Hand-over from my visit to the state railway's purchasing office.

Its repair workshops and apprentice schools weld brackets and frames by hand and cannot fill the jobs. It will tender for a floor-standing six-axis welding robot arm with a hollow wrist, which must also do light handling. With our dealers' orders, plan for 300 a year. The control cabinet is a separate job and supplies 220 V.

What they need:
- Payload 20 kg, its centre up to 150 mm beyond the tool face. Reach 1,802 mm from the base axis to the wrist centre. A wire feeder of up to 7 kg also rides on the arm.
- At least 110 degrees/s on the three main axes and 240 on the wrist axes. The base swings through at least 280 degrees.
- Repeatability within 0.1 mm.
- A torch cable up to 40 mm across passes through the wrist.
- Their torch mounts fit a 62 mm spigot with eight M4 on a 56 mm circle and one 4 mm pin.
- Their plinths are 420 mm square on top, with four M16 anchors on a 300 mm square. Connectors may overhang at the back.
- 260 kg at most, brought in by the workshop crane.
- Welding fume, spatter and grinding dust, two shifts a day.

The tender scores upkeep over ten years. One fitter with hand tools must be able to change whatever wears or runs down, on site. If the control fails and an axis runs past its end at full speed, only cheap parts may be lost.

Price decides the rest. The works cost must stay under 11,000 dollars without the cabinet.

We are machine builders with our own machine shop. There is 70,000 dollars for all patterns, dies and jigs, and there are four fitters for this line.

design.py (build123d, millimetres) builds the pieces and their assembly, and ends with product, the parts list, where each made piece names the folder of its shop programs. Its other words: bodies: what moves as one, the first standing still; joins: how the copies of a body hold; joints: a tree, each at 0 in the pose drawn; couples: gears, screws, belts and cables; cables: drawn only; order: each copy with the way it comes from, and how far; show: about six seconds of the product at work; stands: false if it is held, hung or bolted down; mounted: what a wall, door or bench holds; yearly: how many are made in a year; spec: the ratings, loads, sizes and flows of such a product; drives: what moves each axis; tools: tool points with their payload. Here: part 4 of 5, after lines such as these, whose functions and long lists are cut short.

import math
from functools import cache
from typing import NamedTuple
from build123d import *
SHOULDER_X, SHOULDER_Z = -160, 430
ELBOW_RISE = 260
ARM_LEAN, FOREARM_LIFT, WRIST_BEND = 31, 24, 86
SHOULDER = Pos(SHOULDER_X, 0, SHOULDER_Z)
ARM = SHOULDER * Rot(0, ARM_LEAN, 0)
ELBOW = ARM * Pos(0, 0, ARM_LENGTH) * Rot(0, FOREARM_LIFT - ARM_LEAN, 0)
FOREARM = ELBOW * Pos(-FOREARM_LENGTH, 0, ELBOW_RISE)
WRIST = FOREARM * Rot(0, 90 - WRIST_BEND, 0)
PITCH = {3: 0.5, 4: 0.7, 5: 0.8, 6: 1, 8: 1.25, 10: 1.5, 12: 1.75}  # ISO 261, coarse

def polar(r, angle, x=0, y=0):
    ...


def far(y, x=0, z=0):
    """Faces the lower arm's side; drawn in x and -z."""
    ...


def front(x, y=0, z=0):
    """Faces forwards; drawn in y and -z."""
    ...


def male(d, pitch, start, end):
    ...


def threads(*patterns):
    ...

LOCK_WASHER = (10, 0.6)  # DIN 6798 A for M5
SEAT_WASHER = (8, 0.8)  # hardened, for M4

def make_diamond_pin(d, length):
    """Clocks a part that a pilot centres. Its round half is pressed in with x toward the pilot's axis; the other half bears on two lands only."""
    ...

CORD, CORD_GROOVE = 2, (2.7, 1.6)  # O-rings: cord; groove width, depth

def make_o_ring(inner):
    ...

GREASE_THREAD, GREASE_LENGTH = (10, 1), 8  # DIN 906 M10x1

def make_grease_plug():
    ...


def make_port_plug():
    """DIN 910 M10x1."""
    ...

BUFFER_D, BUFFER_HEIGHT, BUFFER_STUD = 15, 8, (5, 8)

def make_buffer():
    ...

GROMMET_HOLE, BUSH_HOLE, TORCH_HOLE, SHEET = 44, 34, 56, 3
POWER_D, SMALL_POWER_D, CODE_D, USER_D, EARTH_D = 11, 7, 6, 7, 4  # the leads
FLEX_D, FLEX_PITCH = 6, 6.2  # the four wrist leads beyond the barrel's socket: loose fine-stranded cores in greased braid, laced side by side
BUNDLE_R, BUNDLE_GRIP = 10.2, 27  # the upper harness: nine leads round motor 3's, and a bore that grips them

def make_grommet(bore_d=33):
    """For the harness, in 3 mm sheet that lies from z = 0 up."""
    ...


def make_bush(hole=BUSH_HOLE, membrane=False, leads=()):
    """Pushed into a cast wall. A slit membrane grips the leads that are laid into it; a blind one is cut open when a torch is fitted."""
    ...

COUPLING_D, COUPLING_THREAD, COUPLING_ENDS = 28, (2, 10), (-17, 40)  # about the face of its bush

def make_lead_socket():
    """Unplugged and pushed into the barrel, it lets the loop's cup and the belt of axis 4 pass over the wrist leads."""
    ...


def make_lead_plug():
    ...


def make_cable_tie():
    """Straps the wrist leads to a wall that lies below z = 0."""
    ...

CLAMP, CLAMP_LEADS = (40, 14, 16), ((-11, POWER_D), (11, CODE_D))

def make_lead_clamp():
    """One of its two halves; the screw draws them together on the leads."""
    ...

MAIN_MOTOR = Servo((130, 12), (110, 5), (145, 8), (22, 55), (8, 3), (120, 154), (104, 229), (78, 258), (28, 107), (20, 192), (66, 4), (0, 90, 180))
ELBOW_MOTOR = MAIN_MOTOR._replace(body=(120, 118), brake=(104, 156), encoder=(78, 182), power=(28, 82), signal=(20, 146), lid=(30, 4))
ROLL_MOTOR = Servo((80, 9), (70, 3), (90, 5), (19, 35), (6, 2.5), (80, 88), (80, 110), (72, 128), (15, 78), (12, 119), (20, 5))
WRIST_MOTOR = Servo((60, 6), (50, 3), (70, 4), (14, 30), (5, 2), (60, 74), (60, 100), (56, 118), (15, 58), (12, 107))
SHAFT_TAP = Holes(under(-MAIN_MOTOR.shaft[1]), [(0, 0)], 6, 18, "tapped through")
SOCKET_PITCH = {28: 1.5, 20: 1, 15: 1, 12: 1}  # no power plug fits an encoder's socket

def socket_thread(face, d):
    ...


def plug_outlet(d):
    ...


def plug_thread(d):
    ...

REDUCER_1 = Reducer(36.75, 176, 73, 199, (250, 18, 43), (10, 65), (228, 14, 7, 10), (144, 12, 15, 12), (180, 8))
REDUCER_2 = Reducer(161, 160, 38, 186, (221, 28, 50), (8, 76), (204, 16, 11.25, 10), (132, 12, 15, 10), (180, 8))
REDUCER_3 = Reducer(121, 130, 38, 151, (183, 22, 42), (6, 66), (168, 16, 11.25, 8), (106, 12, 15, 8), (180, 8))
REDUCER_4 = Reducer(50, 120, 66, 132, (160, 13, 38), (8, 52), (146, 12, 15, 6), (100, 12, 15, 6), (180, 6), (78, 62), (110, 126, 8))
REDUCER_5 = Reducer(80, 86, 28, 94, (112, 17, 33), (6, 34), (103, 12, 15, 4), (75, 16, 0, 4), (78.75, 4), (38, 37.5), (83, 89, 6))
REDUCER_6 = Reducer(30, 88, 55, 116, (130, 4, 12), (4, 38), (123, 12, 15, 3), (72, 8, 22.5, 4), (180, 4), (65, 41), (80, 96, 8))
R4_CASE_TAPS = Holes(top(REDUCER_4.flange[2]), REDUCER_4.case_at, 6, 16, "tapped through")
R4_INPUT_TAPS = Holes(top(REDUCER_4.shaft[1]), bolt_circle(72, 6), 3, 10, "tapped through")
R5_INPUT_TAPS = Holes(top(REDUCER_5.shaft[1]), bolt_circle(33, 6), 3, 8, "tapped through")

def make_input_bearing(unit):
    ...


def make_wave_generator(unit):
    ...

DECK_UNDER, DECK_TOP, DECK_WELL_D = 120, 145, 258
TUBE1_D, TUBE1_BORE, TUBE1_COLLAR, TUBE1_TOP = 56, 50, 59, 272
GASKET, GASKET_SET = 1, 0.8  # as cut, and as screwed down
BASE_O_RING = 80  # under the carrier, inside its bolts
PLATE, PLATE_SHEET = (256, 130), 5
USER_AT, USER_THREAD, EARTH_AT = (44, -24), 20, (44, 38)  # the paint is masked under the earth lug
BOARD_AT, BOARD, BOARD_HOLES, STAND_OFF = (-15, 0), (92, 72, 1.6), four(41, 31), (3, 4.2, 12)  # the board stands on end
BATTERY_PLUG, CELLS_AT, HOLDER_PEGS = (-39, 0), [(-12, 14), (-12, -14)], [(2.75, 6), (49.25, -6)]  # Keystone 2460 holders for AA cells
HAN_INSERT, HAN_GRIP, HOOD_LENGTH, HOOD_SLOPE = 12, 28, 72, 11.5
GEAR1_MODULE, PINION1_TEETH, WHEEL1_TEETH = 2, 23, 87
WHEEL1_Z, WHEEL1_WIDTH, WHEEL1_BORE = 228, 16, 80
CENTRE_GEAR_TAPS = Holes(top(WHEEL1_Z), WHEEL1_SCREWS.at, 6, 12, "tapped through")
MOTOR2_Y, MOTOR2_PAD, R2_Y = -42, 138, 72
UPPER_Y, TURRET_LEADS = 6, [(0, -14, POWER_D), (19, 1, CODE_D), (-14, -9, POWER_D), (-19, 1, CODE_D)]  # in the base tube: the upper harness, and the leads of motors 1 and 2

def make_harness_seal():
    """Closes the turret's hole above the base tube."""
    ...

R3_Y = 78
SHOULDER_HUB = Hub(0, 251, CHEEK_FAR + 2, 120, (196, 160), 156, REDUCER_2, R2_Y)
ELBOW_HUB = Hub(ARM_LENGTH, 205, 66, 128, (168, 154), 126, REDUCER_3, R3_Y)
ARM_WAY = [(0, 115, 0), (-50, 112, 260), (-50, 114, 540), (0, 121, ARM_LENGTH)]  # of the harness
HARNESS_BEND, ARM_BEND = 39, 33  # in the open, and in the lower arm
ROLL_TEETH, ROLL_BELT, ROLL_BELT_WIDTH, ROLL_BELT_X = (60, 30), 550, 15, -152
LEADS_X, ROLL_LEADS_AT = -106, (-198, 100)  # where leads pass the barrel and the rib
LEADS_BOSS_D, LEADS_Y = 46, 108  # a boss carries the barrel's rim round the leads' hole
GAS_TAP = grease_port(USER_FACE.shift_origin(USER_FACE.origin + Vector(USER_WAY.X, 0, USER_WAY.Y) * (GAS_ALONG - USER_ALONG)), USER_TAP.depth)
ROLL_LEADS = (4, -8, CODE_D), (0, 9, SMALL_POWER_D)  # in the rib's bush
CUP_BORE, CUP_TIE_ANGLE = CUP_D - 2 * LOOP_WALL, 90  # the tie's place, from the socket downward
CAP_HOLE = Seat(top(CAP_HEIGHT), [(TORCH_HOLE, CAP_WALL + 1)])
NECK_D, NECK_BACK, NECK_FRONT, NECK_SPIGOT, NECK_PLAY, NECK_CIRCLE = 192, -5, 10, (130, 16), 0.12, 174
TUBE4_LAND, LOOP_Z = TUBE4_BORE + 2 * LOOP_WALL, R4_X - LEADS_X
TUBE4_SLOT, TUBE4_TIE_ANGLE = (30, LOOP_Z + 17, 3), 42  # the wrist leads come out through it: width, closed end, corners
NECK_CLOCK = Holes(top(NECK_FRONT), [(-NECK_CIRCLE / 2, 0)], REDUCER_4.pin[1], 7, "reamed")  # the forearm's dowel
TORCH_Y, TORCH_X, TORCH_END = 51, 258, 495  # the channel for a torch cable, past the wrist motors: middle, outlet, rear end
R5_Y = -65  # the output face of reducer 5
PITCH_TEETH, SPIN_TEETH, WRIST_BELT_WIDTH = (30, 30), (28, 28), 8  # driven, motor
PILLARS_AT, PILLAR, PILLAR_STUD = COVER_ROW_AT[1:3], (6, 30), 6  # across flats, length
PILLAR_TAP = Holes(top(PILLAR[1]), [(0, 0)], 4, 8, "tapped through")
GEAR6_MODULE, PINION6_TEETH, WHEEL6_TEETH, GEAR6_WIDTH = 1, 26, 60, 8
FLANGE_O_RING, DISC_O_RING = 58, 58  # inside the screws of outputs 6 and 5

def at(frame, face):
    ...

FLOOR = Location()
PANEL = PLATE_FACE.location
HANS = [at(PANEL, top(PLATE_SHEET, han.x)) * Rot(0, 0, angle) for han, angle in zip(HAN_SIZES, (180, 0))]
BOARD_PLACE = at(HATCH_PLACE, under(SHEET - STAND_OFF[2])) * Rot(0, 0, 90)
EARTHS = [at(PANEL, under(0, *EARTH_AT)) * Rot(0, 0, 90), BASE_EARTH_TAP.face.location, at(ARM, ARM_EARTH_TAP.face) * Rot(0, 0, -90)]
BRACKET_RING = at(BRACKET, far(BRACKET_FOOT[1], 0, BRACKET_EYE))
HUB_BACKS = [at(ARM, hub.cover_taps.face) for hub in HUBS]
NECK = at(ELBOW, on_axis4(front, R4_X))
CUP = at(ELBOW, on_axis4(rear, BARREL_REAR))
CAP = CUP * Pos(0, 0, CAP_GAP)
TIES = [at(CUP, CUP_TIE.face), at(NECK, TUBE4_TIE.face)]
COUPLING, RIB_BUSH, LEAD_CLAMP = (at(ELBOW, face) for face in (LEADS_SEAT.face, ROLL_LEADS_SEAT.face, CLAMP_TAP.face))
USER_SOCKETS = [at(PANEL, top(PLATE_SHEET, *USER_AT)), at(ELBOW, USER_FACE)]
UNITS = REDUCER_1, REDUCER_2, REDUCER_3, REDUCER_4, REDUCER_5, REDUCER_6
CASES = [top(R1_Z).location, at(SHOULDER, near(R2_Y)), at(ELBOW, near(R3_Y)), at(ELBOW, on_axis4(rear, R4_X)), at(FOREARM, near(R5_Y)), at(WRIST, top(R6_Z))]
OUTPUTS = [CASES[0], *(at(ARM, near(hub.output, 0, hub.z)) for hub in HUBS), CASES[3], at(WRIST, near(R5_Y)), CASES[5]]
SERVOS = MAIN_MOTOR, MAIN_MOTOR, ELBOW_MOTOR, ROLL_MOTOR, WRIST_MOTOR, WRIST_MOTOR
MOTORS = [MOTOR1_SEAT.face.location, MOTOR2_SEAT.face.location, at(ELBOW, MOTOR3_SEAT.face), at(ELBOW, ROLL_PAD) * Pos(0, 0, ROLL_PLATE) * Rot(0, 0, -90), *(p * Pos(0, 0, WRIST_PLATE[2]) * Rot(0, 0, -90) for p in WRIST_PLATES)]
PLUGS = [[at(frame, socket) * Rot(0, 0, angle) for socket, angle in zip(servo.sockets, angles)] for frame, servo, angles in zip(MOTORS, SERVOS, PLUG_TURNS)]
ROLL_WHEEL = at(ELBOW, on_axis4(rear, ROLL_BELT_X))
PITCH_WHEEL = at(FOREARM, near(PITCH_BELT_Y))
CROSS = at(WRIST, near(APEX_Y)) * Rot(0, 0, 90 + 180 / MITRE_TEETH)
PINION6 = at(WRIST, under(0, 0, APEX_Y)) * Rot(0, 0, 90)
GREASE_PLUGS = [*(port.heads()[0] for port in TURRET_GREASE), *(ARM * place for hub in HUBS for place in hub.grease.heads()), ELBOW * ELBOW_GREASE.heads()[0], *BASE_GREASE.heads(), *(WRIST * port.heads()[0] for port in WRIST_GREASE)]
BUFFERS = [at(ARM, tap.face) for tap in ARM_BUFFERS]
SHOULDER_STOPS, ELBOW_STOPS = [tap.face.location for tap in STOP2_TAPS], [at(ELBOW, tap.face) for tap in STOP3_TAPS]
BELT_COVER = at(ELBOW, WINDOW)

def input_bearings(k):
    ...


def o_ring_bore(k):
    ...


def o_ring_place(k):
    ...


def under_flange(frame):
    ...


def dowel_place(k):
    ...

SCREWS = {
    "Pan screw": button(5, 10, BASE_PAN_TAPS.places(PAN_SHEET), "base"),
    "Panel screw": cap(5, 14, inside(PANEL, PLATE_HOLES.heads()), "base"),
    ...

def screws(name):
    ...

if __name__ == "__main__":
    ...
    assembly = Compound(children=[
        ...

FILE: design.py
        CASES[5] * make_wave_generator(REDUCER_6),  # Reducer 6 input-1
        *[place * make_input_bearing(REDUCER_6) for place in input_bearings(5)],  # Reducer 6 input bearing
        o_ring_place(5) * make_o_ring(o_ring_bore(5)),  # O-ring 6-1
        *[under_flange(frame) * make_o_ring(MAIN_MOTOR.pilot[0]) for frame in MOTORS[:3]],  # Motor O-ring
        under_flange(OUTPUTS[0]) * make_o_ring(BASE_O_RING),  # Base O-ring-1
        under_flange(OUTPUTS[1]) * make_o_ring(SHOULDER_HUB.o_ring),  # Shoulder O-ring-1
        under_flange(OUTPUTS[2]) * make_o_ring(ELBOW_HUB.o_ring),  # Elbow O-ring-1
        under_flange(OUTPUTS[4]) * make_o_ring(DISC_O_RING),  # Disc O-ring-1
        under_flange(OUTPUTS[5]) * make_o_ring(FLANGE_O_RING),  # Flange O-ring-1
        *[dowel_place(k) * make_diamond_pin(8, 16) for k in (0, 1, 2)],  # Large dowel

        *[place * make_diamond_pin(6, 12) for place in (dowel_place(3), NECK * NECK_CLOCK.places(-NECK_CLOCK.d)[0])],  # Neck dowel
        *[dowel_place(k) * make_diamond_pin(4, 8) for k in (4, 5)],  # Small dowel
        *[place * make_grease_plug() for place in GREASE_PLUGS],  # Grease plug
        at(ELBOW, GAS_TAP.face) * make_port_plug(),  # Port plug-1
        *[place * make_buffer() for place in BUFFERS],  # Buffer
        Pos(0, 0, TUBE1_TOP + 1) * make_harness_seal(),  # Harness seal-1
        BRACKET_RING * make_grommet(BUNDLE_GRIP),  # Grip grommet-1
        *[back * Pos(0, 0, GASKET_SET) * make_grommet() for back in HUB_BACKS],  # Grommet
        COUPLING * make_bush(),  # Cable bush-1
        COUPLING * make_lead_socket(),  # Lead socket-1
        COUPLING * make_lead_plug(),  # Lead plug-1
        *[place * make_cable_tie() for place in TIES],  # Cable tie
        RIB_BUSH * make_bush(BUSH_HOLE, True, ROLL_LEADS),  # Grip bush-1
        *[place * make_lead_clamp() for place in (LEAD_CLAMP, LEAD_CLAMP * Pos(0, 0, CLAMP[2]) * Rot(180, 0, 0))],  # Lead clamp
        *[place * make_bush(TORCH_HOLE, True) for place in (at(CAP, CAP_HOLE.face), at(FOREARM, front(TORCH_X, TORCH_Y)))],  # Blind bush
        *[place * screw for place, screw in screws("Pan screw")],  # Pan screw
        *[place * screw for place, screw in screws("Panel screw")],  # Panel screw
        *[place * screw for place, screw in screws("Connector screw")],  # Connector screw
        *[place * screw for place, screw in screws("Hatch screw")],  # Hatch screw
        *[place * screw for place, screw in screws("Board screw")],  # Board screw
        *[place * screw for place, screw in screws("Earth screw")],  # Earth screw
        *[place * screw for place, screw in screws("Stop pin screw")],  # Stop pin screw
        *[place * screw for place, screw in screws("Shoulder stop screw")],  # Shoulder stop screw
        *[place * screw for place, screw in screws("Elbow stop screw")],  # Elbow stop screw
        *[place * screw for place, screw in screws("Carrier bolt 1")],  # Carrier bolt 1
        *[place * screw for place, screw in screws("Case bolt 1")],  # Case bolt 1
        *[place * screw for place, screw in screws("Wheel screw")],  # Wheel screw
        *[place * screw for place, screw in screws("Pinion screw")],  # Pinion screw
        *[place * screw for place, screw in screws("Motor bolt")],  # Motor bolt
        *[place * screw for place, screw in screws("Bracket screw")],  # Bracket screw
        *[place * screw for place, screw in screws("Case bolt 2")],  # Case bolt 2
        *[place * screw for place, screw in screws("Input gear screw")],  # Input gear screw
        *[place * screw for place, screw in screws("Carrier bolt 2")],  # Carrier bolt 2
        *[place * screw for place, screw in screws("Carrier bolt 3")],  # Carrier bolt 3
        *[place * screw for place, screw in screws("Hub cover screw")],  # Hub cover screw
        *[place * screw for place, screw in screws("Case bolt 3")],  # Case bolt 3
        *[place * screw for place, screw in screws("Case bolt 4")],  # Case bolt 4
        *[place * screw for place, screw in screws("Roll motor screw")],  # Roll motor screw
        *[place * screw for place, screw in screws("Roll plate screw")],  # Roll plate screw
        *[place * screw for place, screw in screws("Roll pulley screw")],  # Roll pulley screw
        *[place * screw for place, screw in screws("Pulley set screw")],  # Pulley set screw
        *[place * screw for place, screw in screws("Belt cover screw")],  # Belt cover screw
        *[place * screw for place, screw in screws("Clamp screw")],  # Clamp screw
        *[place * screw for place, screw in screws("Cap screw")],  # Cap screw
        *[place * screw for place, screw in screws("Neck bolt")],  # Neck bolt
        *[place * screw for place, screw in screws("Forearm bolt")],  # Forearm bolt
        *[place * screw for place, screw in screws("Wrist motor screw")],  # Wrist motor screw
        *[place * screw for place, screw in screws("Wrist plate screw")],  # Wrist plate screw
        *[place * screw for place, screw in screws("Case screw 5")],  # Case screw 5
        *[place * screw for place, screw in screws("Pitch pulley screw")],  # Pitch pulley screw
        *[place * screw for place, screw in screws("Spin pulley set screw")],  # Spin pulley set screw
        *[place * screw for place, screw in screws("Retainer screw")],  # Retainer screw
        *[place * screw for place, screw in screws("Cover screw")],  # Cover screw
        *[place * screw for place, screw in screws("Cover row screw")],  # Cover row screw
        *[place * screw for place, screw in screws("Pillar screw")],  # Pillar screw
        *[place * screw for place, screw in screws("Cover nose screw")],  # Cover nose screw
        *[place * screw for place, screw in screws("Wrist cover screw")],  # Wrist cover screw
        *[place * screw for place, screw in screws("Wrist screw")],  # Wrist screw
        *[place * screw for place, screw in screws("End ring screw")],  # End ring screw
        *[place * screw for place, screw in screws("Flange screw")],  # Flange screw
    ])


# ---------------------------------------------------------------- harness
class Corner(NamedTuple):
    body: str
    point: Vector
    radius: float = 0


def run(body, frame, *points, radius=0):
    return [Corner(body, (frame * Pos(point)).position, radius) for point in points]


def headings(corners):
    return [(b.point - a.point).normalized() for a, b in zip(corners, corners[1:])]


def bundle(route, u, v):
    """One lead's corners in a harness that starts upright, (u, v) beside its middle; all leads bend about the same centres."""
    ways, corners = headings(route), [route[0]._replace(point=route[0].point + Vector(u, v, 0))]
    for corner, way, onward in zip(route[1:], ways, [*ways[1:], ways[-1]]):
        mitre, last = way + onward, corners[-1].point
        point = last + way * (corner.point - last).dot(mitre) / way.dot(mitre)
        inside = (point - corner.point).dot(way.cross(onward).cross(way).normalized()) if way.get_angle(onward) > 1 else 0
        corners.append(Corner(corner.body, point, corner.radius - inside))
    return corners


def lead(d, *runs, start=()):
    """A cable through corners, each rounded to 3.5 diameters or to its harness's radius. It may start with points that have headings of their own."""
    corners = [corner for part in runs for corner in part]
    ways = headings(corners)
    through = [*start, (*corners[0][:2], ways[0])]
    for (body, point, radius), way, onward in zip(corners[1:], ways, ways[1:]):
        reach = max(3.5 * d, radius) * math.tan(math.radians(way.get_angle(onward)) / 2)
        through += [(body, point - way * reach, way), (body, point + onward * reach, onward)] if reach > 1 else [(body, point, onward)]
    through.append((*corners[-1][:2], ways[-1]))
    return {"d": d, "finish": "black rubber", "through": [[body, [round(c, 1) for c in point], [round(c, 3) for c in way]] for body, point, way in through]}


def into_plug(body, k, which, straight):
    outlet = plug_outlet((SERVOS[k].power, SERVOS[k].signal)[which][0])
    return run(body, PLUGS[k][which], outlet + Vector(straight, 0, 0), outlet)


TUBE_MIDDLE = (DECK_UNDER + TUBE1_TOP) / 2
EYE = BRACKET_RING.position
# A loop lies under the deck, so that the connector panel draws off by 200 mm with all its leads on; the base's earth lead has a loop of its own.
LOWER_WAY = run("base", FLOOR, (0, 0, DECK_UNDER), (0, 0, 44), (-86, 0, 44), (-86, -84, 44), (14, -84, 44), (70, 0, 56), (118, 0, 60), radius=HARNESS_BEND)
EARTH_LOOP = run("base", FLOOR, (228, 40, 144), (228, -45, 144), (200, -45, 144), (200, 55, 144))
# It is gripped at the connectors, in the turret's bracket and on the elbow, and passes each axis on its line, free to twist between.
UPPER_WAY = [
    *run("turret", FLOOR, (0, UPPER_Y, TUBE_MIDDLE), (0, UPPER_Y, 348), (EYE.X, 92, EYE.Z), (EYE.X, 225, EYE.Z), (SHOULDER_X, 225, SHOULDER_Z), radius=HARNESS_BEND),
    *run("lower arm", ARM, *ARM_WAY, radius=ARM_BEND),
    *run("elbow", ELBOW, (0, 215, 0), (-22, 205, 80), radius=HARNESS_BEND),
]
ROLL_WAY = [*run("elbow", ELBOW, (-70, 195, 180), (LEADS_X, LEADS_Y + 80, ELBOW_RISE), radius=25), *run("elbow", COUPLING, (0, 0, COUPLING_ENDS[1]))]
# From the socket the wrist leads run round the cup's wall, turn back in a U, and lie round the neck tube to its tie. They are held at the two ties only.
# At the ends of axis 4's range the U has rolled 55 degrees and keeps its radius of 21; 13 degrees of lead are left on the tube, or 35 on the wall.
LOOP_OUTER, LOOP_INNER, LOOP_TURN = (CUP_BORE - FLEX_D) / 2, (TUBE4_LAND + FLEX_D) / 2, 180
SOCKET_BEND, SLOT_ANGLE = 20, -40  # where they enter the cup; where they sink into the tube's slot
TUBE_LEADS_R, TUBE_BEND = 25.5, 26  # above the conduit they turn forward, the first of them most tightly
# Where each lead leaves its connector: which one, across it and along it
POWER_PINS = [(0, -6, v) for v in (-24, 30, -36, -11, 17, 3)]
CODE_PINS = [(1, -4, v) for v in (25, -25, 15, -15, 5, -5)]
EARTH_PINS, BATTERY_PIN = [(0, 8, v) for v in (-20, -27, 20)], (1, 8, 25)


def from_pin(pin, straight=14):
    which, u, v = pin
    return run("base", HANS[which], (u, v, -HAN_INSERT), (u, v, -HAN_GRIP - straight))


def up_the_tube(x, y):
    return bundle(LOWER_WAY, x, y)[:0:-1]


def to_elbow(angle, r=BUNDLE_R, onward=()):
    x, y = polar(r, angle)
    corners = bundle([*UPPER_WAY[:-1], *(onward or UPPER_WAY[-1:])], x, y)
    return [*up_the_tube(x, y + UPPER_Y), *corners[:None if onward else -1]]


def to_turret(k, height):
    x, y, _ = TURRET_LEADS[k]
    return [*up_the_tube(x, y), *run("turret", FLOOR, (x, y, TUBE_MIDDLE), (x, y, height))]


def on_loop(body, place, swing, climb=0):
    """A point about axis 4. The lead's heading is swung from the radius, and climbs toward the wrist."""
    frame = NECK * place * Rot(0, 0, swing) * Rot(0, -climb, 0)
    return body, frame.position, frame.x_axis.direction


def wrist_loop(n):
    """The loop of the lead that lies n-th from the cup's floor, and its corners in the neck tube."""
    z, bend = LOOP_Z + (1.5 - n) * FLEX_PITCH, TUBE_BEND + n * FLEX_PITCH
    spot = lambda r, angle, rise=0: Rot(0, 0, angle) * Pos(r, 0, z + rise)
    turned = lambda angle: (TUBE_LEADS_R, SLOT_ANGLE - math.degrees(bend * math.sin(math.radians(angle)) / TUBE_LEADS_R), bend * (1 - math.cos(math.radians(angle))))
    socket, mouth, half = LEADS_Y + COUPLING_ENDS[0], CUP_BORE / 2 - 1, (LOOP_OUTER - LOOP_INNER) / 2
    points = [*(on_loop("elbow", spot(r, 0), 180) for r in (socket, mouth)), on_loop("elbow", spot(mouth - SOCKET_BEND, 0) * Pos(0, SOCKET_BEND), 90),
              *(on_loop("elbow", spot(LOOP_OUTER, angle), 90) for angle in (CUP_TIE_ANGLE - 32, CUP_TIE_ANGLE, LOOP_TURN - 45, LOOP_TURN)),
              on_loop("elbow", spot(LOOP_INNER + half, LOOP_TURN) * Pos(0, half), 180),
              *(on_loop("forearm", spot(LOOP_INNER, angle), -90) for angle in (LOOP_TURN, LOOP_TURN - 50, LOOP_TURN - 100, TUBE4_TIE_ANGLE - 13)),
              on_loop("forearm", spot(TUBE_LEADS_R, SLOT_ANGLE) * Pos(0, 12), -90), *(on_loop("forearm", spot(*turned(angle)), -90, angle) for angle in (0, 30, 60))]
    r, angle, rise = turned(90)
    return points, run("forearm", NECK, *((*polar(r, angle), height) for height in (z + rise, NECK_SPIGOT[1] + 16)))


def to_wrist(k, which, angle, n, via, straight):
    """Two leads: up to the plug on the barrel, and from its socket to the motor."""
    d, pins, (loop, tube) = (SMALL_POWER_D, CODE_D)[which], (POWER_PINS, CODE_PINS)[which], wrist_loop(n)
    return lead(d, from_pin(pins[k]), to_elbow(angle, onward=ROLL_WAY)), lead(FLEX_D, tube, run("forearm", FOREARM, via), into_plug("forearm", k, which, straight), start=loop)


def through_clamp(k, end):
    return run("elbow", LEAD_CLAMP, *((CLAMP_LEADS[k][0], y, CLAMP[2] / 2) for y in (20, end)))


def through_rib(k, *heights):
    return run("elbow", RIB_BUSH, *((*ROLL_LEADS[k][:2], z) for z in heights))


def into_lug(k, straight):
    return run(SCREWS["Earth screw"].bodies[k], EARTHS[k], (16 + straight, 0, 3), (16, 0, 3))


def on_panel(*points):
    return run("base", PANEL, *points)


# Supply, all from the cabinet (220 V three-phase behind a 32 A breaker) through the two base connectors; each drive limits its motor's current to what the reducer bears:
#   motor 1: drive 1, 10 A rated and 22.2 A peak; motor 2: drive 2, 17 A and 39 A; motor 3: drive 3, 6 A and 17.5 A; leads D11, 4 x 2.5 mm2 with a brake pair
#   motor 4: drive 4, 4 A and 9.3 A; motor 5: drive 5, 2.6 A and 4.85 A; motor 6: drive 6, 2.6 A and 4.3 A; leads D7 (D6 past the barrel), 4 x 0.75 mm2 with a brake pair
#   power connector: 9 poles of 40 A for motors 1 to 3; of the 24 poles of 10 A, 9 for motors 4 to 6 and 12 for the brakes; all earth cores on its earth bar
#   brakes: 24 V 5 A supply with a fuse, a relay at each drive, 0.9 A each on axes 1 to 3 and 0.4 A on 4 to 6; they close without power
#   encoders: 5 V 0.15 A each from their drive, serial pair and battery pair in the leads D6; each reports its motor's thermal protector
#   battery board: 3.6 V, 0.2 mA, limited to 36 mA, keeps the encoders' turn counts; its lead joins the six battery pairs in the signal connector
#   user lead: 17 x 0.2 mm2, 24 V 1 A, from the base socket to the elbow's, for the wire feeder and the torch's collision switch
#   earth: 4 mm2 each to the panel, the base and the lower arm; turret, elbow and forearm are earthed by the cores of their motors' leads
#   the stop buttons of the cabinet and the pendant open two contactors ahead of the drives, and drop the brake relays
CABLES = [
    lead(POWER_D, from_pin(POWER_PINS[0]), to_turret(0, 335), run("turret", FLOOR, (-52, -40, 372), (-52, -130, 389)), into_plug("turret", 0, 0, 49)),
    lead(CODE_D, from_pin(CODE_PINS[0]), to_turret(1, 400), run("turret", FLOOR, (-40, -50, 465)), into_plug("turret", 0, 1, 46)),
    lead(POWER_D, from_pin(POWER_PINS[1]), to_turret(2, 335), run("turret", FLOOR, (-68, -85, 342)), into_plug("turret", 1, 0, 30)),
    lead(CODE_D, from_pin(CODE_PINS[1]), to_turret(3, 318), run("turret", FLOOR, (-62, -50, 322), (-62, -150, 330)), into_plug("turret", 1, 1, 50)),
    lead(POWER_D, from_pin(POWER_PINS[2]), to_elbow(0, 0), run("elbow", ELBOW, (42, 205, 108)), through_clamp(0, -62), run("elbow", ELBOW, (82, -75, 40)), into_plug("elbow", 2, 0, 45)),
    lead(CODE_D, from_pin(CODE_PINS[2]), to_elbow(140), run("elbow", ELBOW, (60, 205, 95)), through_clamp(1, -50), run("elbow", ELBOW, (68, -50, 20), (68, -150, -20)), into_plug("elbow", 2, 1, 44)),
    lead(SMALL_POWER_D, from_pin(POWER_PINS[3]), to_elbow(60), run("elbow", ELBOW, (-150, 150, 120)), through_rib(1, 70, -19.5), into_plug("elbow", 3, 0, 6)),
    lead(CODE_D, from_pin(CODE_PINS[3]), to_elbow(100), run("elbow", ELBOW, (-146, 156, 130)), through_rib(0, 70, -22), into_plug("elbow", 3, 1, 20)),
    *to_wrist(4, 0, 220, 2, (500, -24, 46), 30),
    *to_wrist(4, 1, 180, 1, (500, -10, 46), 30),
    *to_wrist(5, 0, 300, 3, (510, -36, 40), 26),
    *to_wrist(5, 1, 260, 0, (510, 2, 40), 26),
    lead(USER_D, on_panel((*USER_AT, PLATE_SHEET - 10), (*USER_AT, -35), (5, -8, -75)), to_elbow(340), run("elbow", ELBOW, (-150, 170, 150), (-240, 68, 120)), run("elbow", USER_SOCKETS[1], (0, 0, -28), (0, 0, -10))),
    lead(EARTH_D, from_pin(EARTH_PINS[0], 8), on_panel((EARTH_AT[0] + 4, 6, -36)), into_lug(0, 16)),
    lead(EARTH_D, from_pin(EARTH_PINS[1], 16), EARTH_LOOP, into_lug(1, 28)),
    lead(EARTH_D, from_pin(EARTH_PINS[2]), to_elbow(20)[: len(LOWER_WAY) + 4], run("lower arm", ARM, (-10, 156, 1), (-31, 128, 20)), into_lug(2, 35)),
    lead(3, from_pin(BATTERY_PIN), on_panel((-58, -42, -36), (-28, -42, -36)), run("base", BOARD_PLACE, (*BATTERY_PLUG, 35), (*BATTERY_PLUG, BOARD[2]))),
]

# ---------------------------------------------------------------- product
IRON, ALLOY, BAR, PLATE_STEEL, GEAR_STEEL, SHAFT_STEEL = "ductile iron", "aluminium A356", "aluminium 6061-T6", "mild steel S235", "case-hardening steel 16MnCr5", "alloy steel 42CrMo4"
SOFT_BAR, SOFT_SHEET = "aluminium 6063-T6", "aluminium 5052-H32"
WHITE, BLUE, BLACK = "#f2f2f0 paint", "#1257b8 paint", "#1c1c1e paint"
MADE = {
    "Base": (IRON, WHITE), "Turret": (IRON, WHITE), "Lower arm": (IRON, WHITE),
    "Elbow housing": (ALLOY, WHITE), "Elbow cap": (ALLOY, WHITE), "Forearm": (ALLOY, WHITE), "Side cover": (ALLOY, WHITE), "Wrist cover": (ALLOY, BLUE), "Wrist body": (ALLOY, WHITE),
    "Base pan": (PLATE_STEEL, "zinc steel"), "Connector panel": (PLATE_STEEL, WHITE), "Harness bracket": (PLATE_STEEL, WHITE), "Shoulder cover": (PLATE_STEEL, WHITE), "Elbow cover": (PLATE_STEEL, WHITE),
    "Roll motor plate": (PLATE_STEEL, WHITE), "Wrist motor plate": (PLATE_STEEL, "blackened steel"),
    "Panel gasket": ("rubber NBR", "black rubber"), "Shoulder gasket": ("rubber NBR", "black rubber"), "Elbow gasket": ("rubber NBR", "black rubber"), "Cover gasket": ("rubber NBR", "black rubber"),
    "Base tube": ("steel C45", "blackened steel"), "Neck tube": (BAR, "aluminium"), "Wrist tube": ("steel C45", "blackened steel"), "Neck": (BAR, WHITE), "End ring": (BAR, WHITE),
    "Tool flange": (SHAFT_STEEL, "nickel"), "Cross shaft": (SHAFT_STEEL, "steel"),
    "Centre wheel": (GEAR_STEEL, "steel"), "Turret pinion": (GEAR_STEEL, "steel"), "Pinion shaft": (GEAR_STEEL, "steel"), "Ring gear": (GEAR_STEEL, "steel"),
    "Roll motor pulley": (BAR, "aluminium"), "Roll pulley": (BAR, "aluminium"), "Wrist motor pulley": (BAR, "aluminium"), "Pitch pulley": (BAR, "aluminium"), "Spin pulley": (BAR, "aluminium"),
    "Battery board": ("FR4", "green plastic"), "Spin motor pulley": (BAR, "aluminium"), "Harness seal": ("foam", "black rubber"),
    "Stop pin": (PLATE_STEEL, "zinc steel"), "Shoulder stop": (SOFT_BAR, "aluminium"), "Elbow stop": (SOFT_BAR, "aluminium"),
    "Belt cover": (PLATE_STEEL, WHITE), "Bearing retainer": (PLATE_STEEL, "blackened steel"), "Cover seal": ("foam", "light grey rubber"),
    "Battery hatch": (PLATE_STEEL, WHITE), "Hatch gasket": ("rubber NBR", "black rubber"), "Loop cup": (SOFT_SHEET, "aluminium"), "Loop lid": (SOFT_SHEET, "aluminium"),
}


def bought(name, material, finish, grams=0, threads=()):
    return {"bought": name, "material": material, "finish": finish, **({"grams": grams} if grams else {}), **({"threads": list(threads)} if threads else {})}


def motor_pieces(kind, servo, name, grams):
    sockets = [socket_thread(face, d) for face, (d, _) in zip(servo.sockets, (servo.power, servo.signal))]
    return {
        f"{kind} stator": bought(name, "steel", BLACK, round(0.58 * grams), sockets[:1]),
        f"{kind} rotor": bought(name, "steel", "steel", round(0.2 * grams), threads(SHAFT_TAP) if servo.shaft == MAIN_MOTOR.shaft else ()),
        f"{kind} brake": bought(name, "steel", BLACK, round(0.15 * grams)),
        f"{kind} encoder": bought(name, "aluminium", BLACK, round(0.04 * grams), sockets[1:]),
        f"{kind} motor bearing": bought(name, "steel", "steel"),
    }


def reducer_pieces(n, name, grams):
    unit, part = UNITS[n - 1], lambda share, *taps: bought(name, "steel", "steel", round(share * grams), threads(*taps))
    if unit.shaft:
        inner = {"case": part(0.48, *[R4_CASE_TAPS] * (n == 4)), "output": part(0.28, unit.output_taps), "bearing": part(0), "input bearing": part(0),
                 "input": part(0.13, *{4: [R4_INPUT_TAPS], 5: [R5_INPUT_TAPS], 6: []}[n])}
    else:
        inner = {"case": part(0.32), "output": part(0.42, unit.output_taps), "bearing": part(0), "disc": part(0), **({"input": part(0.02)} if n > 1 else {})}
    return {f"Reducer {n} {kind}": piece for kind, piece in inner.items()}


BRIGHT = "End ring screw", "Flange screw", "Cap screw", "Panel screw", "Hub cover screw", "Pan screw", "Connector screw", "Hatch screw", "Board screw", "Belt cover screw"
HOLLOW_CYCLOIDAL = "hollow cycloidal reducer, size 100C, 36.75:1, 980 N m, with centre gear"
COUPLING_MALE = male(COUPLING_D, SOCKET_PITCH[COUPLING_D], *((0, 0, z) for z in COUPLING_THREAD))
HAN_SETS = {"Connector": "Han 16B modular connector, 9 poles 40 A, 24 poles 10 A and earth, with housing, grip frame, hood and levers",
            "Signal connector": "Han 10B modular connector, 36 poles 10 A, with housing, grip frame, hood and levers"}
pieces = {
    **{name: {"folder": name.lower().replace(" ", "_"), "material": material, "finish": finish} for name, (material, finish) in MADE.items()},
    **motor_pieces("Main", MAIN_MOTOR, "AC servo motor 130 frame, 220 V 2 kW 9.55 N m 2000 rpm (3500 at most), shaft oil seal, 24 V brake, absolute encoder, thermal protector", 12000),
    **motor_pieces("Shoulder", MAIN_MOTOR, "AC servo motor 130 frame, 220 V 3 kW 9.55 N m 3000 rpm (4500 at most), shaft oil seal, 24 V brake, absolute encoder, thermal protector", 12000),
    **motor_pieces("Elbow", ELBOW_MOTOR, "AC servo motor 130 frame, 220 V 1.3 kW 5 N m 2500 rpm (3000 at most), shaft oil seal, 24 V brake, absolute encoder, thermal protector", 8600),
    **motor_pieces("Roll", ROLL_MOTOR, "AC servo motor 80 frame, 220 V 750 W 2.4 N m 3000 rpm (6000 at most), 24 V brake, absolute encoder, thermal protector", 3300),
    **motor_pieces("Wrist", WRIST_MOTOR, "AC servo motor 60 frame, 220 V 400 W 1.27 N m 3000 rpm (6000 at most), 24 V brake, absolute encoder, thermal protector", 1700),
    **reducer_pieces(1, HOLLOW_CYCLOIDAL, 19500),
    **reducer_pieces(2, "cycloidal reducer, size 125N, 161:1, 1225 N m, with input gear", 14200),
    **reducer_pieces(3, "cycloidal reducer, size 60N, 121:1, 600 N m, with input gear", 9000),
    **reducer_pieces(4, "sealed large-bore strain wave reducer, size 40, 50:1, 137 N m", 4600),
    **reducer_pieces(5, "hollow strain wave reducer, size 25, 80:1, 63 N m", 1500),
    **reducer_pieces(6, "sealed large-bore strain wave reducer, size 32, 30:1, 54 N m", 1900),
    "Centre gear": bought(HOLLOW_CYCLOIDAL, "steel", "steel", 1400, threads(CENTRE_GEAR_TAPS)),
    "Power plug": bought("right-angle power plug M28, 6 poles 40 A, with cable clamp", "aluminium", BLACK, 110, [plug_thread(MAIN_MOTOR.power[0])]),
    "Encoder plug": bought("right-angle encoder plug M20, 7 poles, with cable clamp", "aluminium", BLACK, 55, [plug_thread(MAIN_MOTOR.signal[0])]),
    "Small power plug": bought("right-angle power plug M15, 3 poles and earth 630 V 14 A, 2 brake poles, with cable clamp", "aluminium", BLACK, 35, [plug_thread(WRIST_MOTOR.power[0])]),
    "Small plug": bought("right-angle encoder plug M12, A-coded, 8 poles 30 V 2 A, with cable clamp", "PA6", "black plastic", 15, [plug_thread(WRIST_MOTOR.signal[0])]),
    **{kind + part: bought(name, *more) for kind, name in HAN_SETS.items()
       for part, *more in (("", "aluminium", "#9a9da0 paint", 260), (" hood", "aluminium", "#9a9da0 paint", 280), (" latch", "steel", "#3a3c3e plastic", 20))},
    "User socket": bought("panel socket M20, 17 poles 1 A, with cap", "PA6", "#58595b plastic", 14, [male(USER_THREAD, 1, (0, 0, 0), (0, 0, -10))]),
    "Earth lug": bought("ring terminal M5, 4 mm2", "copper", "tin"),
    "Stand-off": {"bought": "STANDOFF M3x12"},
    "End washer": bought("shaft end washer 6.6 x 28 x 3", "steel", "blackened steel"),
    "Pillar": bought("hexagon stand-off M4 x 30, 6 across flats, with 6 mm stud", "steel", "zinc steel", threads=[male(4, PITCH[4], (0, 0, 0), (0, 0, -PILLAR_STUD)), *threads(PILLAR_TAP)]),
    "Mitre spacer": bought("spacer sleeve 8.1 x 15 x 9", "steel", "steel"),
    "Spin spacer": bought("spacer sleeve 12.1 x 17 x 17.5", "steel", "steel"),
    "Mitre shim": bought("shim ring DIN 988 8 x 14 x 0.5", "steel", "steel"),
    "Mitre key": bought("parallel key DIN 6885 A 2 x 2 x 8", "steel", "steel"),
    "Spin key": bought("parallel key DIN 6885 A 4 x 4 x 8", "steel", "steel"),
    "Mitre gear": bought("mitre gear, module 1, 20 teeth, bore 8, keyway in the hub only, hardened and ground", "steel", "blackened steel"),
    **{f"Centre bearing {part}": bought("ball bearing 6814 C3, 70 x 90 x 10", "steel", "steel", 67) for part in ("inner", "outer")},
    **{f"Cross bearing {part}": bought("sealed ball bearing 6001-2RS C3, 12 x 28 x 8", "steel", "steel") for part in ("inner", "outer")},
    **{f"Pinion bearing {part}": {"bought": "BEARING 6901"} for part in ("inner", "outer")},
    **{f"Tail bearing {part}": {"bought": "BEARING 696"} for part in ("inner", "outer")},
    "Roll belt": bought("toothed belt HTD 550-5M-15", "rubber CR", "black rubber"),
    "Pitch belt": bought("toothed belt HTD 800-5M-8", "rubber CR", "black rubber"),
    "Spin belt": bought("toothed belt HTD 950-5M-8", "rubber CR", "black rubber"),
    "Turret seal": bought("shaft seal 56 x 72 x 8", "rubber NBR", "black rubber"),
    "Wrist seal": bought("shaft seal 50 x 58 x 4", "rubber NBR", "black rubber"),
    "Cross seal": bought("shaft seal 15 x 28 x 5", "rubber NBR", "black rubber"),
    "Shaft circlip": {**bought("circlip DIN 471 12 x 1", "spring steel", "blackened steel"), "flexible": True},
    "Bore circlip": {**bought("circlip DIN 472 28 x 1.2", "spring steel", "blackened steel"), "flexible": True},
    **{f"O-ring {k + 1}": {"bought": f"ORING {o_ring_bore(k)}x{CORD}"} for k in range(6)},
    **{f"{name} O-ring": {"bought": f"ORING {d}x{CORD}"} for name, d in (("Motor", MAIN_MOTOR.pilot[0]), ("Base", BASE_O_RING), ("Shoulder", SHOULDER_HUB.o_ring), ("Elbow", ELBOW_HUB.o_ring), ("Disc", DISC_O_RING), ("Flange", FLANGE_O_RING))},
    "Large dowel": bought("diamond locating pin 8 x 16, shank p6, head 7.96, hardened and ground", "steel", "steel"),
    "Neck dowel": bought("diamond locating pin 6 x 12, shank p6, head 5.96, hardened and ground", "steel", "steel"),
    "Small dowel": bought("diamond locating pin 4 x 8, shank p6, head 3.96, hardened and ground", "steel", "steel"),
    "Grease plug": bought("screw plug DIN 906 M10x1", "steel", "zinc steel", threads=[male(*GREASE_THREAD, (0, 0, 0), (0, 0, -GREASE_LENGTH))]),
    "Port plug": bought("screw plug DIN 910 M10x1", "steel", "zinc steel", threads=[male(*GREASE_THREAD, (0, 0, 0), (0, 0, -GREASE_LENGTH))]),
    "Buffer": bought("polyurethane buffer 15 x 8 with M5 stud", "TPU", "#dcdcd6 plastic", threads=[male(BUFFER_STUD[0], PITCH[BUFFER_STUD[0]], (0, 0, 0), (0, 0, -BUFFER_STUD[1]))]),
    "Shoulder stop plug": bought("plug for round tube 25 x 3", "PA6", "light grey plastic"),
    "Elbow stop plug": bought("plug for round tube 16 x 2", "PA6", "light grey plastic"),
    "Grommet": bought("split grommet 33 x 44 x 3", "rubber EPDM", "black rubber"),
    "Cable bush": bought("cable bush 28 x 34", "rubber EPDM", "black rubber"),
    "Grip grommet": bought("split strain-relief grommet 27 x 44 x 3", "rubber EPDM", "black rubber"),
    "Grip bush": bought("slit membrane cable bush 28 x 34, pierced for two leads", "rubber EPDM", "black rubber"),
    "Cable tie": {**bought("cable tie 140 x 3.6, heat-stabilised", "PA6", "black plastic"), "flexible": True},
    "Lead clamp": bought("half of a twin cable clamp, 11 and 6 mm", "PA6", "black plastic"),
    "Lead socket": bought("bulkhead socket M28, keyed, 8 poles 10 A and 18 signal poles, with potted back", "aluminium", BLACK, 55, [COUPLING_MALE]),
    "Lead plug": bought("in-line plug M28, keyed, 8 poles 10 A and 18 signal poles, with cable clamp", "aluminium", BLACK, 60, [{**COUPLING_MALE, "male": False}]),
    "Blind bush": bought("blind cable bush 50 x 56", "rubber EPDM", "light grey rubber"),
    "Torch conduit": bought("polyurethane hose 45 x 50 with spring-steel wire helix and soft cuffs, least bend radius 50, cut to length", "TPU", "black plastic"),
    "Arm sleeve": bought("slit cable sleeve 30 x 34, cut to length", "TPU", "black plastic"),
    **{name: {"bought": f"{kind.standard} M{kind.size}x{kind.length}", **({"finish": "zinc steel"} if name in BRIGHT else {})} for name, kind in SCREWS.items()},
    "Wrist screw": bought("cap screw M4 x 25, 12.9, with captive hardened washer 8 x 0.8", "steel", "blackened steel", threads=[male(4, PITCH[4], (0, 0, 0), (0, 0, SEAT_WASHER[1] - SCREWS["Wrist screw"].length))]),
    "Earth screw": bought("cap screw M5 x 8 with captive serrated lock washer", "steel", "zinc steel", threads=[male(5, PITCH[5], (0, 0, 0), (0, 0, LOCK_WASHER[1] - SCREWS["Earth screw"].length))]),
}


def one(*names):
    return [f"{name}-1" for name in names]


def several(name, *numbers):
    return [f"{name}-{k}" for k in numbers]


def pairs(*names):
    return [copy for name in names for copy in several(name, 1, 2)]


def screw_copies(name, share=None):
    kind = SCREWS[name]
    each = len(kind.places) // len(kind.bodies)
    return several(name, *(range(1, len(kind.places) + 1) if share is None else range(share * each + 1, (share + 1) * each + 1)))


MOTOR_NAMES = [("Main", 1), ("Shoulder", 1), ("Elbow", 1), ("Roll", 1), ("Wrist", 1), ("Wrist", 2)]


def motor_part(n, part):
    kind, copy = MOTOR_NAMES[n - 1]
    return f"{kind} {part}-{copy}"


def motor_fixed(n):
    kind, copy = MOTOR_NAMES[n - 1]
    return [*(motor_part(n, part) for part in ("stator", "brake", "encoder")), *several(f"{kind} motor bearing", 2 * copy - 1, 2 * copy)]


def plugs(n):
    return [f"Power plug-{n}", f"Encoder plug-{n}"] if n < 4 else [f"Small power plug-{n - 3}", f"Small plug-{n - 3}"]


def reducer_fixed(n):
    """Its discs orbit and its bearings roll; they are counted with the case."""
    inner = [*several(f"Reducer {n} bearing", 1, 2), *several(f"Reducer {n} disc", 1, 2)] if n < 4 else [*one(f"Reducer {n} bearing"), *pairs(f"Reducer {n} input bearing")]
    return [f"Reducer {n} case-1", *inner]


def on_link(n):
    return [*motor_fixed(n), *plugs(n), *[f"Motor O-ring-{n}"] * (n < 4)]


def seated(n):
    return [*reducer_fixed(n), f"O-ring {n}-1"]


bodies = {
    "base": [*one("Base", "Reducer 1 output", "Base O-ring")],
    "turret": [*one("Turret", "Centre bearing outer", "Turret seal", "Harness seal", "Harness bracket", "Grip grommet"), *several("Grease plug", 1, 2, 3), *pairs("Shoulder stop", "Shoulder stop plug"),
               *seated(1), *seated(2), *on_link(1), *on_link(2)],
    "centre gear": one("Centre gear", "Centre wheel", "Centre bearing inner"),
    "rotor 1": [motor_part(1, "rotor"), *one("Turret pinion", "End washer")],
    "rotor 2": [motor_part(2, "rotor"), "Reducer 2 input-1"],
    "lower arm": [*one("Lower arm", "Arm sleeve", "Shoulder gasket", "Elbow gasket", "Reducer 2 output", "Reducer 3 output", "Shoulder O-ring", "Elbow O-ring"), "Earth lug-3",
                  *several("Large dowel", 2, 3), *several("Grease plug", 4, 5, 6, 7), *several("Buffer", 1, 2, 3, 4), *pairs("Shoulder cover", "Elbow cover", "Grommet")],
    "elbow": [*one("Elbow housing", "Elbow cap", "Loop cup", "Loop lid", "Cable tie", "Belt cover", "Roll motor plate", "Roll belt", "Blind bush"), "Grease plug-8", "User socket-2", *one("Port plug", "Cable bush", "Grip bush", "Lead socket", "Lead plug"),
              *pairs("Lead clamp", "Elbow stop", "Elbow stop plug"), *seated(3), *seated(4), *on_link(3), *on_link(4)],
    "rotor 3": [motor_part(3, "rotor"), "Reducer 3 input-1"],
    "rotor 4": [motor_part(4, "rotor"), "Roll motor pulley-1"],
    "roll input": one("Reducer 4 input", "Roll pulley"),
    "forearm": [*one("Forearm", "Neck", "Neck tube", "Torch conduit", "Reducer 4 output", "Cover gasket", "Cover seal", "Side cover", "Wrist cover", "Pitch belt", "Spin belt"), "Blind bush-2", "Cable tie-2",
                *pairs("Neck dowel", "Wrist motor plate", "Pillar"), *seated(5), *on_link(5), *on_link(6)],
    "rotor 5": [motor_part(5, "rotor"), "Wrist motor pulley-1"],
    "rotor 6": [motor_part(6, "rotor"), "Spin motor pulley-1"],
    "pitch input": [*one("Reducer 5 input", "Pitch pulley"), "Cross bearing outer-2"],
    "wrist": [*one("Wrist body", "Reducer 5 output", "Small dowel", "Wrist seal", "Cross seal", "Bore circlip", "Disc O-ring", "End ring", "Cross bearing outer", "Pinion bearing outer", "Tail bearing outer", "Bearing retainer"),
              *several("Grease plug", 10, 11, 12, 13), *seated(6)],
    "cross shaft": [*one("Cross shaft", "Spin pulley", "Spin key", "Spin spacer", "Mitre gear", "Mitre key", "Mitre shim"), *pairs("Cross bearing inner", "Shaft circlip")],
    "pinion shaft": [*one("Pinion shaft", "Mitre spacer", "Pinion bearing inner", "Tail bearing inner"), "Mitre gear-2", "Mitre key-2", "Mitre shim-2"],
    "spin input": one("Reducer 6 input", "Ring gear"),
    "flange": [*one("Tool flange", "Wrist tube", "Flange O-ring", "Reducer 6 output"), "Small dowel-2"],
}
for name, kind in SCREWS.items():
    for share, body in enumerate(kind.bodies):
        bodies[body] += screw_copies(name, share)


def way(frame, x=0, y=0, z=1):
    return [round(c, 6) for c in (frame * Pos(x, y, z)).position - frame.position]


def hinge(name, on, moves, frame, *limits, **more):
    return {"name": name, "type": "hinge", "on": on, "moves": moves, "at": list(frame.position), "axis": way(frame), **({"range": list(limits)} if limits else {}), **more}


def idler(name, on, frame):
    return hinge(name, on, name, frame)


def from_pose(pose, low, high):
    return low - pose, high - pose

joints = [
    hinge("axis 1", "base", "turret", CASES[0], -160, 160),
    hinge("axis 2", "turret", "lower arm", at(SHOULDER, far(R2_Y)), *from_pose(ARM_LEAN, -125, 90)),
    hinge("axis 3", "lower arm", "elbow", at(ELBOW, far(R3_Y)), *from_pose(FOREARM_LIFT - ARM_LEAN, -75, 110)),
    hinge("axis 4", "elbow", "forearm", CASES[3], -180, 180),
    hinge("axis 5", "forearm", "wrist", at(FOREARM, far(R5_Y)), *from_pose(-WRIST_BEND, -115, 115)),
    hinge("axis 6", "wrist", "flange", CASES[5], -360, 360),
    idler("centre gear", "turret", Pos(0, 0, WHEEL1_Z)),
    *(idler(f"rotor {k + 1}", on, MOTORS[k]) for k, on in enumerate(("turret", "turret", "elbow", "elbow", "forearm", "forearm"))),
    idler("roll input", "elbow", ROLL_WHEEL),
    idler("pitch input", "forearm", PITCH_WHEEL),
    idler("cross shaft", "wrist", CROSS),
    idler("pinion shaft", "wrist", PINION6),
    idler("spin input", "wrist", CASES[5]),
]


def geared(follows, drive, ratio, *between, **more):
    return {"follows": follows, "drive": drive, "ratio": ratio, "between": list(between), **more}


couples = [
    geared("centre gear", "axis 1", -REDUCER_1.ratio, "Centre gear-1", "Reducer 1 output-1", unit=True),
    geared("rotor 1", "centre gear", -WHEEL1_TEETH / PINION1_TEETH, "Turret pinion-1", "Centre wheel-1"),
    geared("rotor 2", "axis 2", -REDUCER_2.ratio, "Reducer 2 input-1", "Reducer 2 output-1", unit=True),
    geared("rotor 3", "axis 3", REDUCER_3.ratio, "Reducer 3 input-1", "Reducer 3 output-1", unit=True),
    geared("roll input", "axis 4", -REDUCER_4.ratio, "Reducer 4 input-1", "Reducer 4 output-1", unit=True),
    {"follows": "rotor 4", "drive": "roll input", "between": one("Roll motor pulley", "Roll pulley"), "belt": "Roll belt-1"},
    geared("pitch input", "axis 5", REDUCER_5.ratio, "Reducer 5 input-1", "Reducer 5 output-1", unit=True),
    {"follows": "rotor 5", "drive": "pitch input", "between": one("Wrist motor pulley", "Pitch pulley"), "belt": "Pitch belt-1"},
    geared("spin input", "axis 6", -REDUCER_6.ratio, "Reducer 6 input-1", "Reducer 6 output-1", unit=True),
    geared("pinion shaft", "spin input", WHEEL6_TEETH / PINION6_TEETH, "Pinion shaft-1", "Ring gear-1"),
    geared("cross shaft", "pinion shaft", -1, "Mitre gear-1", "Mitre gear-2"),
    {"follows": "rotor 6", "drive": "cross shaft", "between": ["Spin motor pulley-1", "Spin pulley-1"], "belt": "Spin belt-1"},
]
# The controller plans its moves to 2450 N m of tilt on reducer 1 (7.6 rad/s2 on axis 2, stretched and laden); a stop at full current gives 3500, of the 4900 that it bears for a moment.
AXES = [  # the motor's rated N m and A, its drive's limit in A, ratio ahead of the reducer, efficiency, the reducer's rated N m, degrees a second
    (9.55, 10, 22.2, WHEEL1_TEETH / PINION1_TEETH, 0.83, 980, 122),  # the reducer's peak: 2450 N m
    (9.55, 17, 39, 1, 0.85, 1225, 163),  # 3062 N m
    (5, 6, 17.5, 1, 0.85, 600, 136),  # 1500 N m
    (2.4, 4, 9.3, ROLL_TEETH[0] / ROLL_TEETH[1], 0.72, 137, 273),  # 402 N m
    (1.27, 2.6, 4.85, PITCH_TEETH[0] / PITCH_TEETH[1], 0.72, 63, 300),  # 137 N m
    (1.27, 2.6, 4.3, SPIN_TEETH[0] / SPIN_TEETH[1] * WHEEL6_TEETH / PINION6_TEETH, 0.68, 54, 375),  # 100 N m
]


def drive(n, torque, current, limit, stage, efficiency, rated, speed):
    given = torque * stage * UNITS[n - 1].ratio * efficiency
    return {"joint": f"axis {n}", "by": [motor_part(n, "stator"), motor_part(n, "rotor")], "rated": min(int(given), rated), "peak": int(given * limit / current),
            "speed": speed, "brake": True, **({"with": "axis 5"} if n == 6 else {})}


drives = [drive(n, *row) for n, row in enumerate(AXES, 1)]


def put(copies, frame=FLOOR, travel=300, sign=1):
    """Comes down the frame's z axis, or up it."""
    return {"put": copies, "from": way(frame, z=sign), "travel": travel}


def fasten(name, share=None, travel=120):
    kind, copies = SCREWS[name], screw_copies(name, share)
    return put(copies, kind.places[int(copies[0].rsplit("-")[-1]) - 1], travel)


def group(name, *steps):
    return {"group": name, "steps": list(steps)}


def motor(n):
    return {"put": [*motor_fixed(n), motor_part(n, "rotor")]}


def reducer(n, *more):
    """The O-ring is stretched over the pilot into its groove."""
    return [{"put": [*reducer_fixed(n), f"Reducer {n} output-1", *more]}, {"put": [f"O-ring {n}-1"], "in_place": "opened"}]


def plug_in(n):
    return put(plugs(n), PLUGS[n - 1][0], 20)


def plug_in_forearm(n):
    """Down through the opening beside the motor's plate, and onto the socket; the deeper one first."""
    return [{"put": [copy], "path": [way(frame, z=12), way(FOREARM, 0, -160, 0)]} for copy, frame in zip(plugs(n)[::-1], PLUGS[n - 1][::-1])]


def key_in(copy, shaft):
    return {"put": [copy], "from": way(shaft, 1, 0, 0), "travel": 20}


def stops_on(name, frames):
    return [step for k, frame in enumerate(frames, 1) for step in (put([f"{name}-{k}"], frame, 20), put([f"{name} screw-{k}"], frame, 50), put([f"{name} plug-{k}"], frame, 20))]


def pulley_on(n, copy):
    return [put([copy], MOTORS[n - 1], 60, -1), fasten("Pulley set screw", n - 4, 40)]


def belt_on(name):
    """An endless belt, slipped over the flange while the motor is slid in, and tensioned by sliding it out."""
    return {"put": one(name), "in_place": "wound"}


def screw_in(copy, frame, travel=40):
    return put([copy], frame, travel)


# The harness is built and tested on the bench. After the motors are on it is threaded from the elbow down, its connector modules first;
# bracket, grommets, seal, bush, clamp and hub covers then close round it. The gear rooms are filled with grease last, through their ports.
order = [
    {"put": ["Base-1"]},
    put(["Base tube-1"], sign=-1),
    put(one("Large dowel", "Base O-ring")),
    put(["Stop pin-1"]),
    fasten("Stop pin screw"),
    screw_in("Grease plug-9", GREASE_PLUGS[8]),
    group("reducer 1", *reducer(1, "Centre gear-1"), put(["Centre wheel-1"]), fasten("Wheel screw"), put(one("Centre bearing inner", "Centre bearing outer"))),
    group("turret", {"put": ["Turret-1"]}, *stops_on("Shoulder stop", SHOULDER_STOPS), put(["Turret seal-1"], sign=-1), put(["@reducer 1"], sign=-1), fasten("Case bolt 1")),
    put(["@turret"]),
    fasten("Carrier bolt 1", travel=200),
    group("motor 1", motor(1), put(["Turret pinion-1"], sign=-1), put(["End washer-1"], sign=-1), fasten("Pinion screw")),
    put(["Motor O-ring-1"]),
    put(["@motor 1"]),
    fasten("Motor bolt", 0, 300),
    group("reducer 2", *reducer(2)),
    put(["@reducer 2"], CASES[1], sign=-1),
    fasten("Case bolt 2"),
    group("motor 2", motor(2), put(["Reducer 2 input-1"], MOTORS[1], sign=-1), fasten("Input gear screw", 0)),
    put(["Motor O-ring-2"], MOTORS[1], 20),
    put(["@motor 2"], MOTORS[1]),
    fasten("Motor bolt", 1, 300),
    *(screw_in(f"Grease plug-{k + 1}", GREASE_PLUGS[k], 300) for k in (0, 1, 2)),
    put(["Harness bracket-1"]),
    fasten("Bracket screw"),
    put(["Grip grommet-1"], BRACKET_RING),
    put(["Harness seal-1"], travel=20),
    group("lower arm", {"put": ["Lower arm-1"]}, put(several("Large dowel", 2, 3), CASES[1], 60), put(one("Shoulder O-ring", "Elbow O-ring"), CASES[1], 60), *(screw_in(f"Buffer-{k + 1}", BUFFERS[k], 20) for k in range(4))),
    put(["@lower arm"], CASES[1], 60, -1),
    fasten("Carrier bolt 2"),
    put(several("Grease plug", 4, 5), HUB_BACKS[0]),
    put(["Earth lug-3"], EARTHS[2]),
    fasten("Earth screw", 2),
    group("reducer 3", *reducer(3)),
    group("motor 3", motor(3), put(["Reducer 3 input-1"], MOTORS[2], sign=-1), fasten("Input gear screw", 1)),
    group("motor 4", motor(4), put(["Roll motor plate-1"], MOTORS[3], sign=-1), fasten("Roll motor screw", travel=150), *pulley_on(4, "Roll motor pulley-1"), plug_in(4)),
    group("elbow", {"put": ["Elbow housing-1"]}, *stops_on("Elbow stop", ELBOW_STOPS), put(["@reducer 3"], CASES[2], sign=-1), fasten("Case bolt 3"), put(["Motor O-ring-3"], MOTORS[2], 20), put(["@motor 3"], MOTORS[2]), fasten("Motor bolt", 2, 250),
          screw_in("Grease plug-8", GREASE_PLUGS[7]), screw_in("User socket-2", USER_SOCKETS[1]), screw_in("Port plug-1", USER_SOCKETS[1]),
          put(one("Cable bush", "Grip bush"), COUPLING, 120), *(put([half], LEAD_CLAMP, 60) for half in pairs("Lead clamp")), fasten("Clamp screw")),
    put(["@elbow"], CASES[2]),
    fasten("Carrier bolt 3"),
    put(several("Grease plug", 6, 7), HUB_BACKS[1]),
    group("reducer 6", *reducer(6, "Reducer 6 input-1"), put(["Ring gear-1"], WRIST)),
    group("pinion", {"put": ["Pinion shaft-1"]}, put(["Bearing retainer-1"], WRIST), put(one("Pinion bearing inner", "Pinion bearing outer"), WRIST), put(["Mitre spacer-1"], WRIST), put(["Mitre shim-2"], WRIST),
          key_in("Mitre key-2", PINION6), put(["Mitre gear-2"], WRIST), put(one("Tail bearing inner", "Tail bearing outer"), WRIST)),
    group("flange", {"put": ["Tool flange-1"]}, put(["Wrist tube-1"], WRIST), put(["Small dowel-2", "Flange O-ring-1"], WRIST)),
    group("wrist", {"put": ["Wrist body-1"]}, put(["Small dowel-1"], CASES[4], 20), put(["Wrist seal-1"], WRIST, sign=-1), put(["@pinion"], WRIST, sign=-1), fasten("Retainer screw"),
          put(["@reducer 6"], WRIST, sign=-1), put(["End ring-1"], WRIST, sign=-1), fasten("End ring screw"), put(["@flange"], WRIST, sign=-1), fasten("Flange screw"), put(["Disc O-ring-1"], CASES[4], 20),
          *(screw_in(f"Grease plug-{k + 1}", GREASE_PLUGS[k], 60) for k in range(9, 13))),
    group("cross shaft", {"put": ["Cross shaft-1"]}, put(one("Cross bearing inner", "Cross bearing outer"), CASES[4]), put(["Shaft circlip-1"], CASES[4], 60), put(["Shaft circlip-2"], CASES[4], 60)),
    group("reducer 5", *reducer(5, "Reducer 5 input-1"), put(["@cross shaft"], CASES[4], sign=-1), put(["Bore circlip-1"], CASES[4], 40, -1), put(["Cross seal-1"], CASES[4], sign=-1),
          put(["Cross bearing inner-2", "Cross bearing outer-2"], CASES[4]), put(["Pitch pulley-1"], CASES[4]), fasten("Pitch pulley screw"),
          put(["Mitre shim-1"], CASES[4], sign=-1), key_in("Mitre key-1", CROSS), put(["Mitre gear-1"], CASES[4], sign=-1),
          put(["Spin spacer-1"], CASES[4]), key_in("Spin key-1", CROSS), put(["Spin pulley-1"], CASES[4]), fasten("Spin pulley set screw")),
    *(group(f"motor {n}", motor(n), put([f"Wrist motor plate-{n - 4}"], MOTORS[n - 1], sign=-1), fasten("Wrist motor screw", n - 5, 150), *pulley_on(n, pulley))
      for n, pulley in zip((5, 6), one("Wrist motor pulley", "Spin motor pulley"))),
    group("neck with tube", {"put": ["Neck-1"]}, put(["Neck dowel-1"], NECK, sign=-1), put(["Neck dowel-2"], NECK), put(["Neck tube-1"], NECK)),
    group("neck", *reducer(4, "Reducer 4 input-1"), put(["@neck with tube"], NECK), fasten("Neck bolt")),
    group("forearm", {"put": ["Forearm-1"]}, put(["@reducer 5"], CASES[4]), fasten("Case screw 5"), put(["@motor 5"], CASES[4]), put(["@motor 6"], CASES[4]), *plug_in_forearm(5), *plug_in_forearm(6),
          belt_on("Pitch belt"), belt_on("Spin belt"), fasten("Wrist plate screw"), put(["Cover gasket-1"], CASES[4]), put(["Wrist cover-1"], CASES[4]), fasten("Wrist cover screw"),
          put(["@wrist"], CASES[4], sign=-1), fasten("Wrist screw"), put(["Blind bush-2"], NECK, 30), put(["@neck"], CASES[3]), fasten("Forearm bolt")),
    put(["@forearm"], NECK),
    fasten("Case bolt 4", travel=160),
    put(["Roll pulley-1"], CASES[3]),
    fasten("Roll pulley screw"),
    {"put": ["@motor 4"], "path": [way(MOTORS[3], z=40), way(ELBOW, 0, -200, 0)]},  # plugged as it is offered up; its leads slide in the rib's bush
    belt_on("Roll belt"),
    fasten("Roll plate screw", travel=180),
    {"put": ["Belt cover-1"], "path": [way(BELT_COVER, z=5), way(ELBOW, 0, -200, 0)]},
    fasten("Belt cover screw", travel=40),
    *(plug_in(n) for n in (1, 2, 3)),
    put(["Loop cup-1"], CUP),
    {"put": ["Cable tie-1"], "in_place": "tied"},  # threaded through the cup before it goes in, and drawn tight now
    {"put": ["Lead socket-1"], "path": [way(COUPLING, z=-48), way(COUPLING, 120, 0, 0)]},
    screw_in("Lead plug-1", COUPLING),
    {"put": ["Cable tie-2"], "in_place": "tied"},
    *({"put": one(name), "in_place": "threaded"} for name in ("Arm sleeve", "Torch conduit")),
    put(pairs("Pillar"), CASES[4], 60),
    put(["Cover seal-1"], CASES[3], 10),
    {"put": ["Side cover-1"], "path": [way(FOREARM, 3, 0, 0), way(FOREARM, 0, -100, 0)]},
    fasten("Cover screw"),
    fasten("Cover row screw"),
    fasten("Pillar screw"),
    fasten("Cover nose screw"),
    put(["Loop lid-1"], CUP),
    put(["Elbow cap-1"], CAP),
    fasten("Cap screw"),
    put(["Blind bush-1"], CAP),
    put(one("Shoulder gasket", "Elbow gasket"), HUB_BACKS[0]),
    put(pairs("Shoulder cover", "Elbow cover"), HUB_BACKS[0]),
    fasten("Hub cover screw"),
    put(pairs("Grommet"), HUB_BACKS[0]),
    group("panel", {"put": ["Connector panel-1"]}, put(["Earth lug-1"], EARTHS[0]), fasten("Earth screw", 0),
          screw_in("User socket-1", PANEL), *(put([*one(kind, f"{kind} hood"), *several(f"{kind} latch", 1, 2)], PANEL) for kind in HAN_SETS), fasten("Connector screw")),
    put(["Earth lug-2"], EARTHS[1]),
    fasten("Earth screw", 1),
    put(["Panel gasket-1"], PANEL),
    put(["@panel"], PANEL),
    fasten("Panel screw"),
    group("hatch", {"put": ["Battery hatch-1"]}, put(several("Stand-off", 1, 2, 3, 4), PANEL), put(["Battery board-1"], BOARD_PLACE), fasten("Board screw")),
    put(["Hatch gasket-1"], PANEL),
    put(["@hatch"], PANEL),
    fasten("Hatch screw"),
    put(["Base pan-1"], sign=-1),
    fasten("Pan screw"),
]
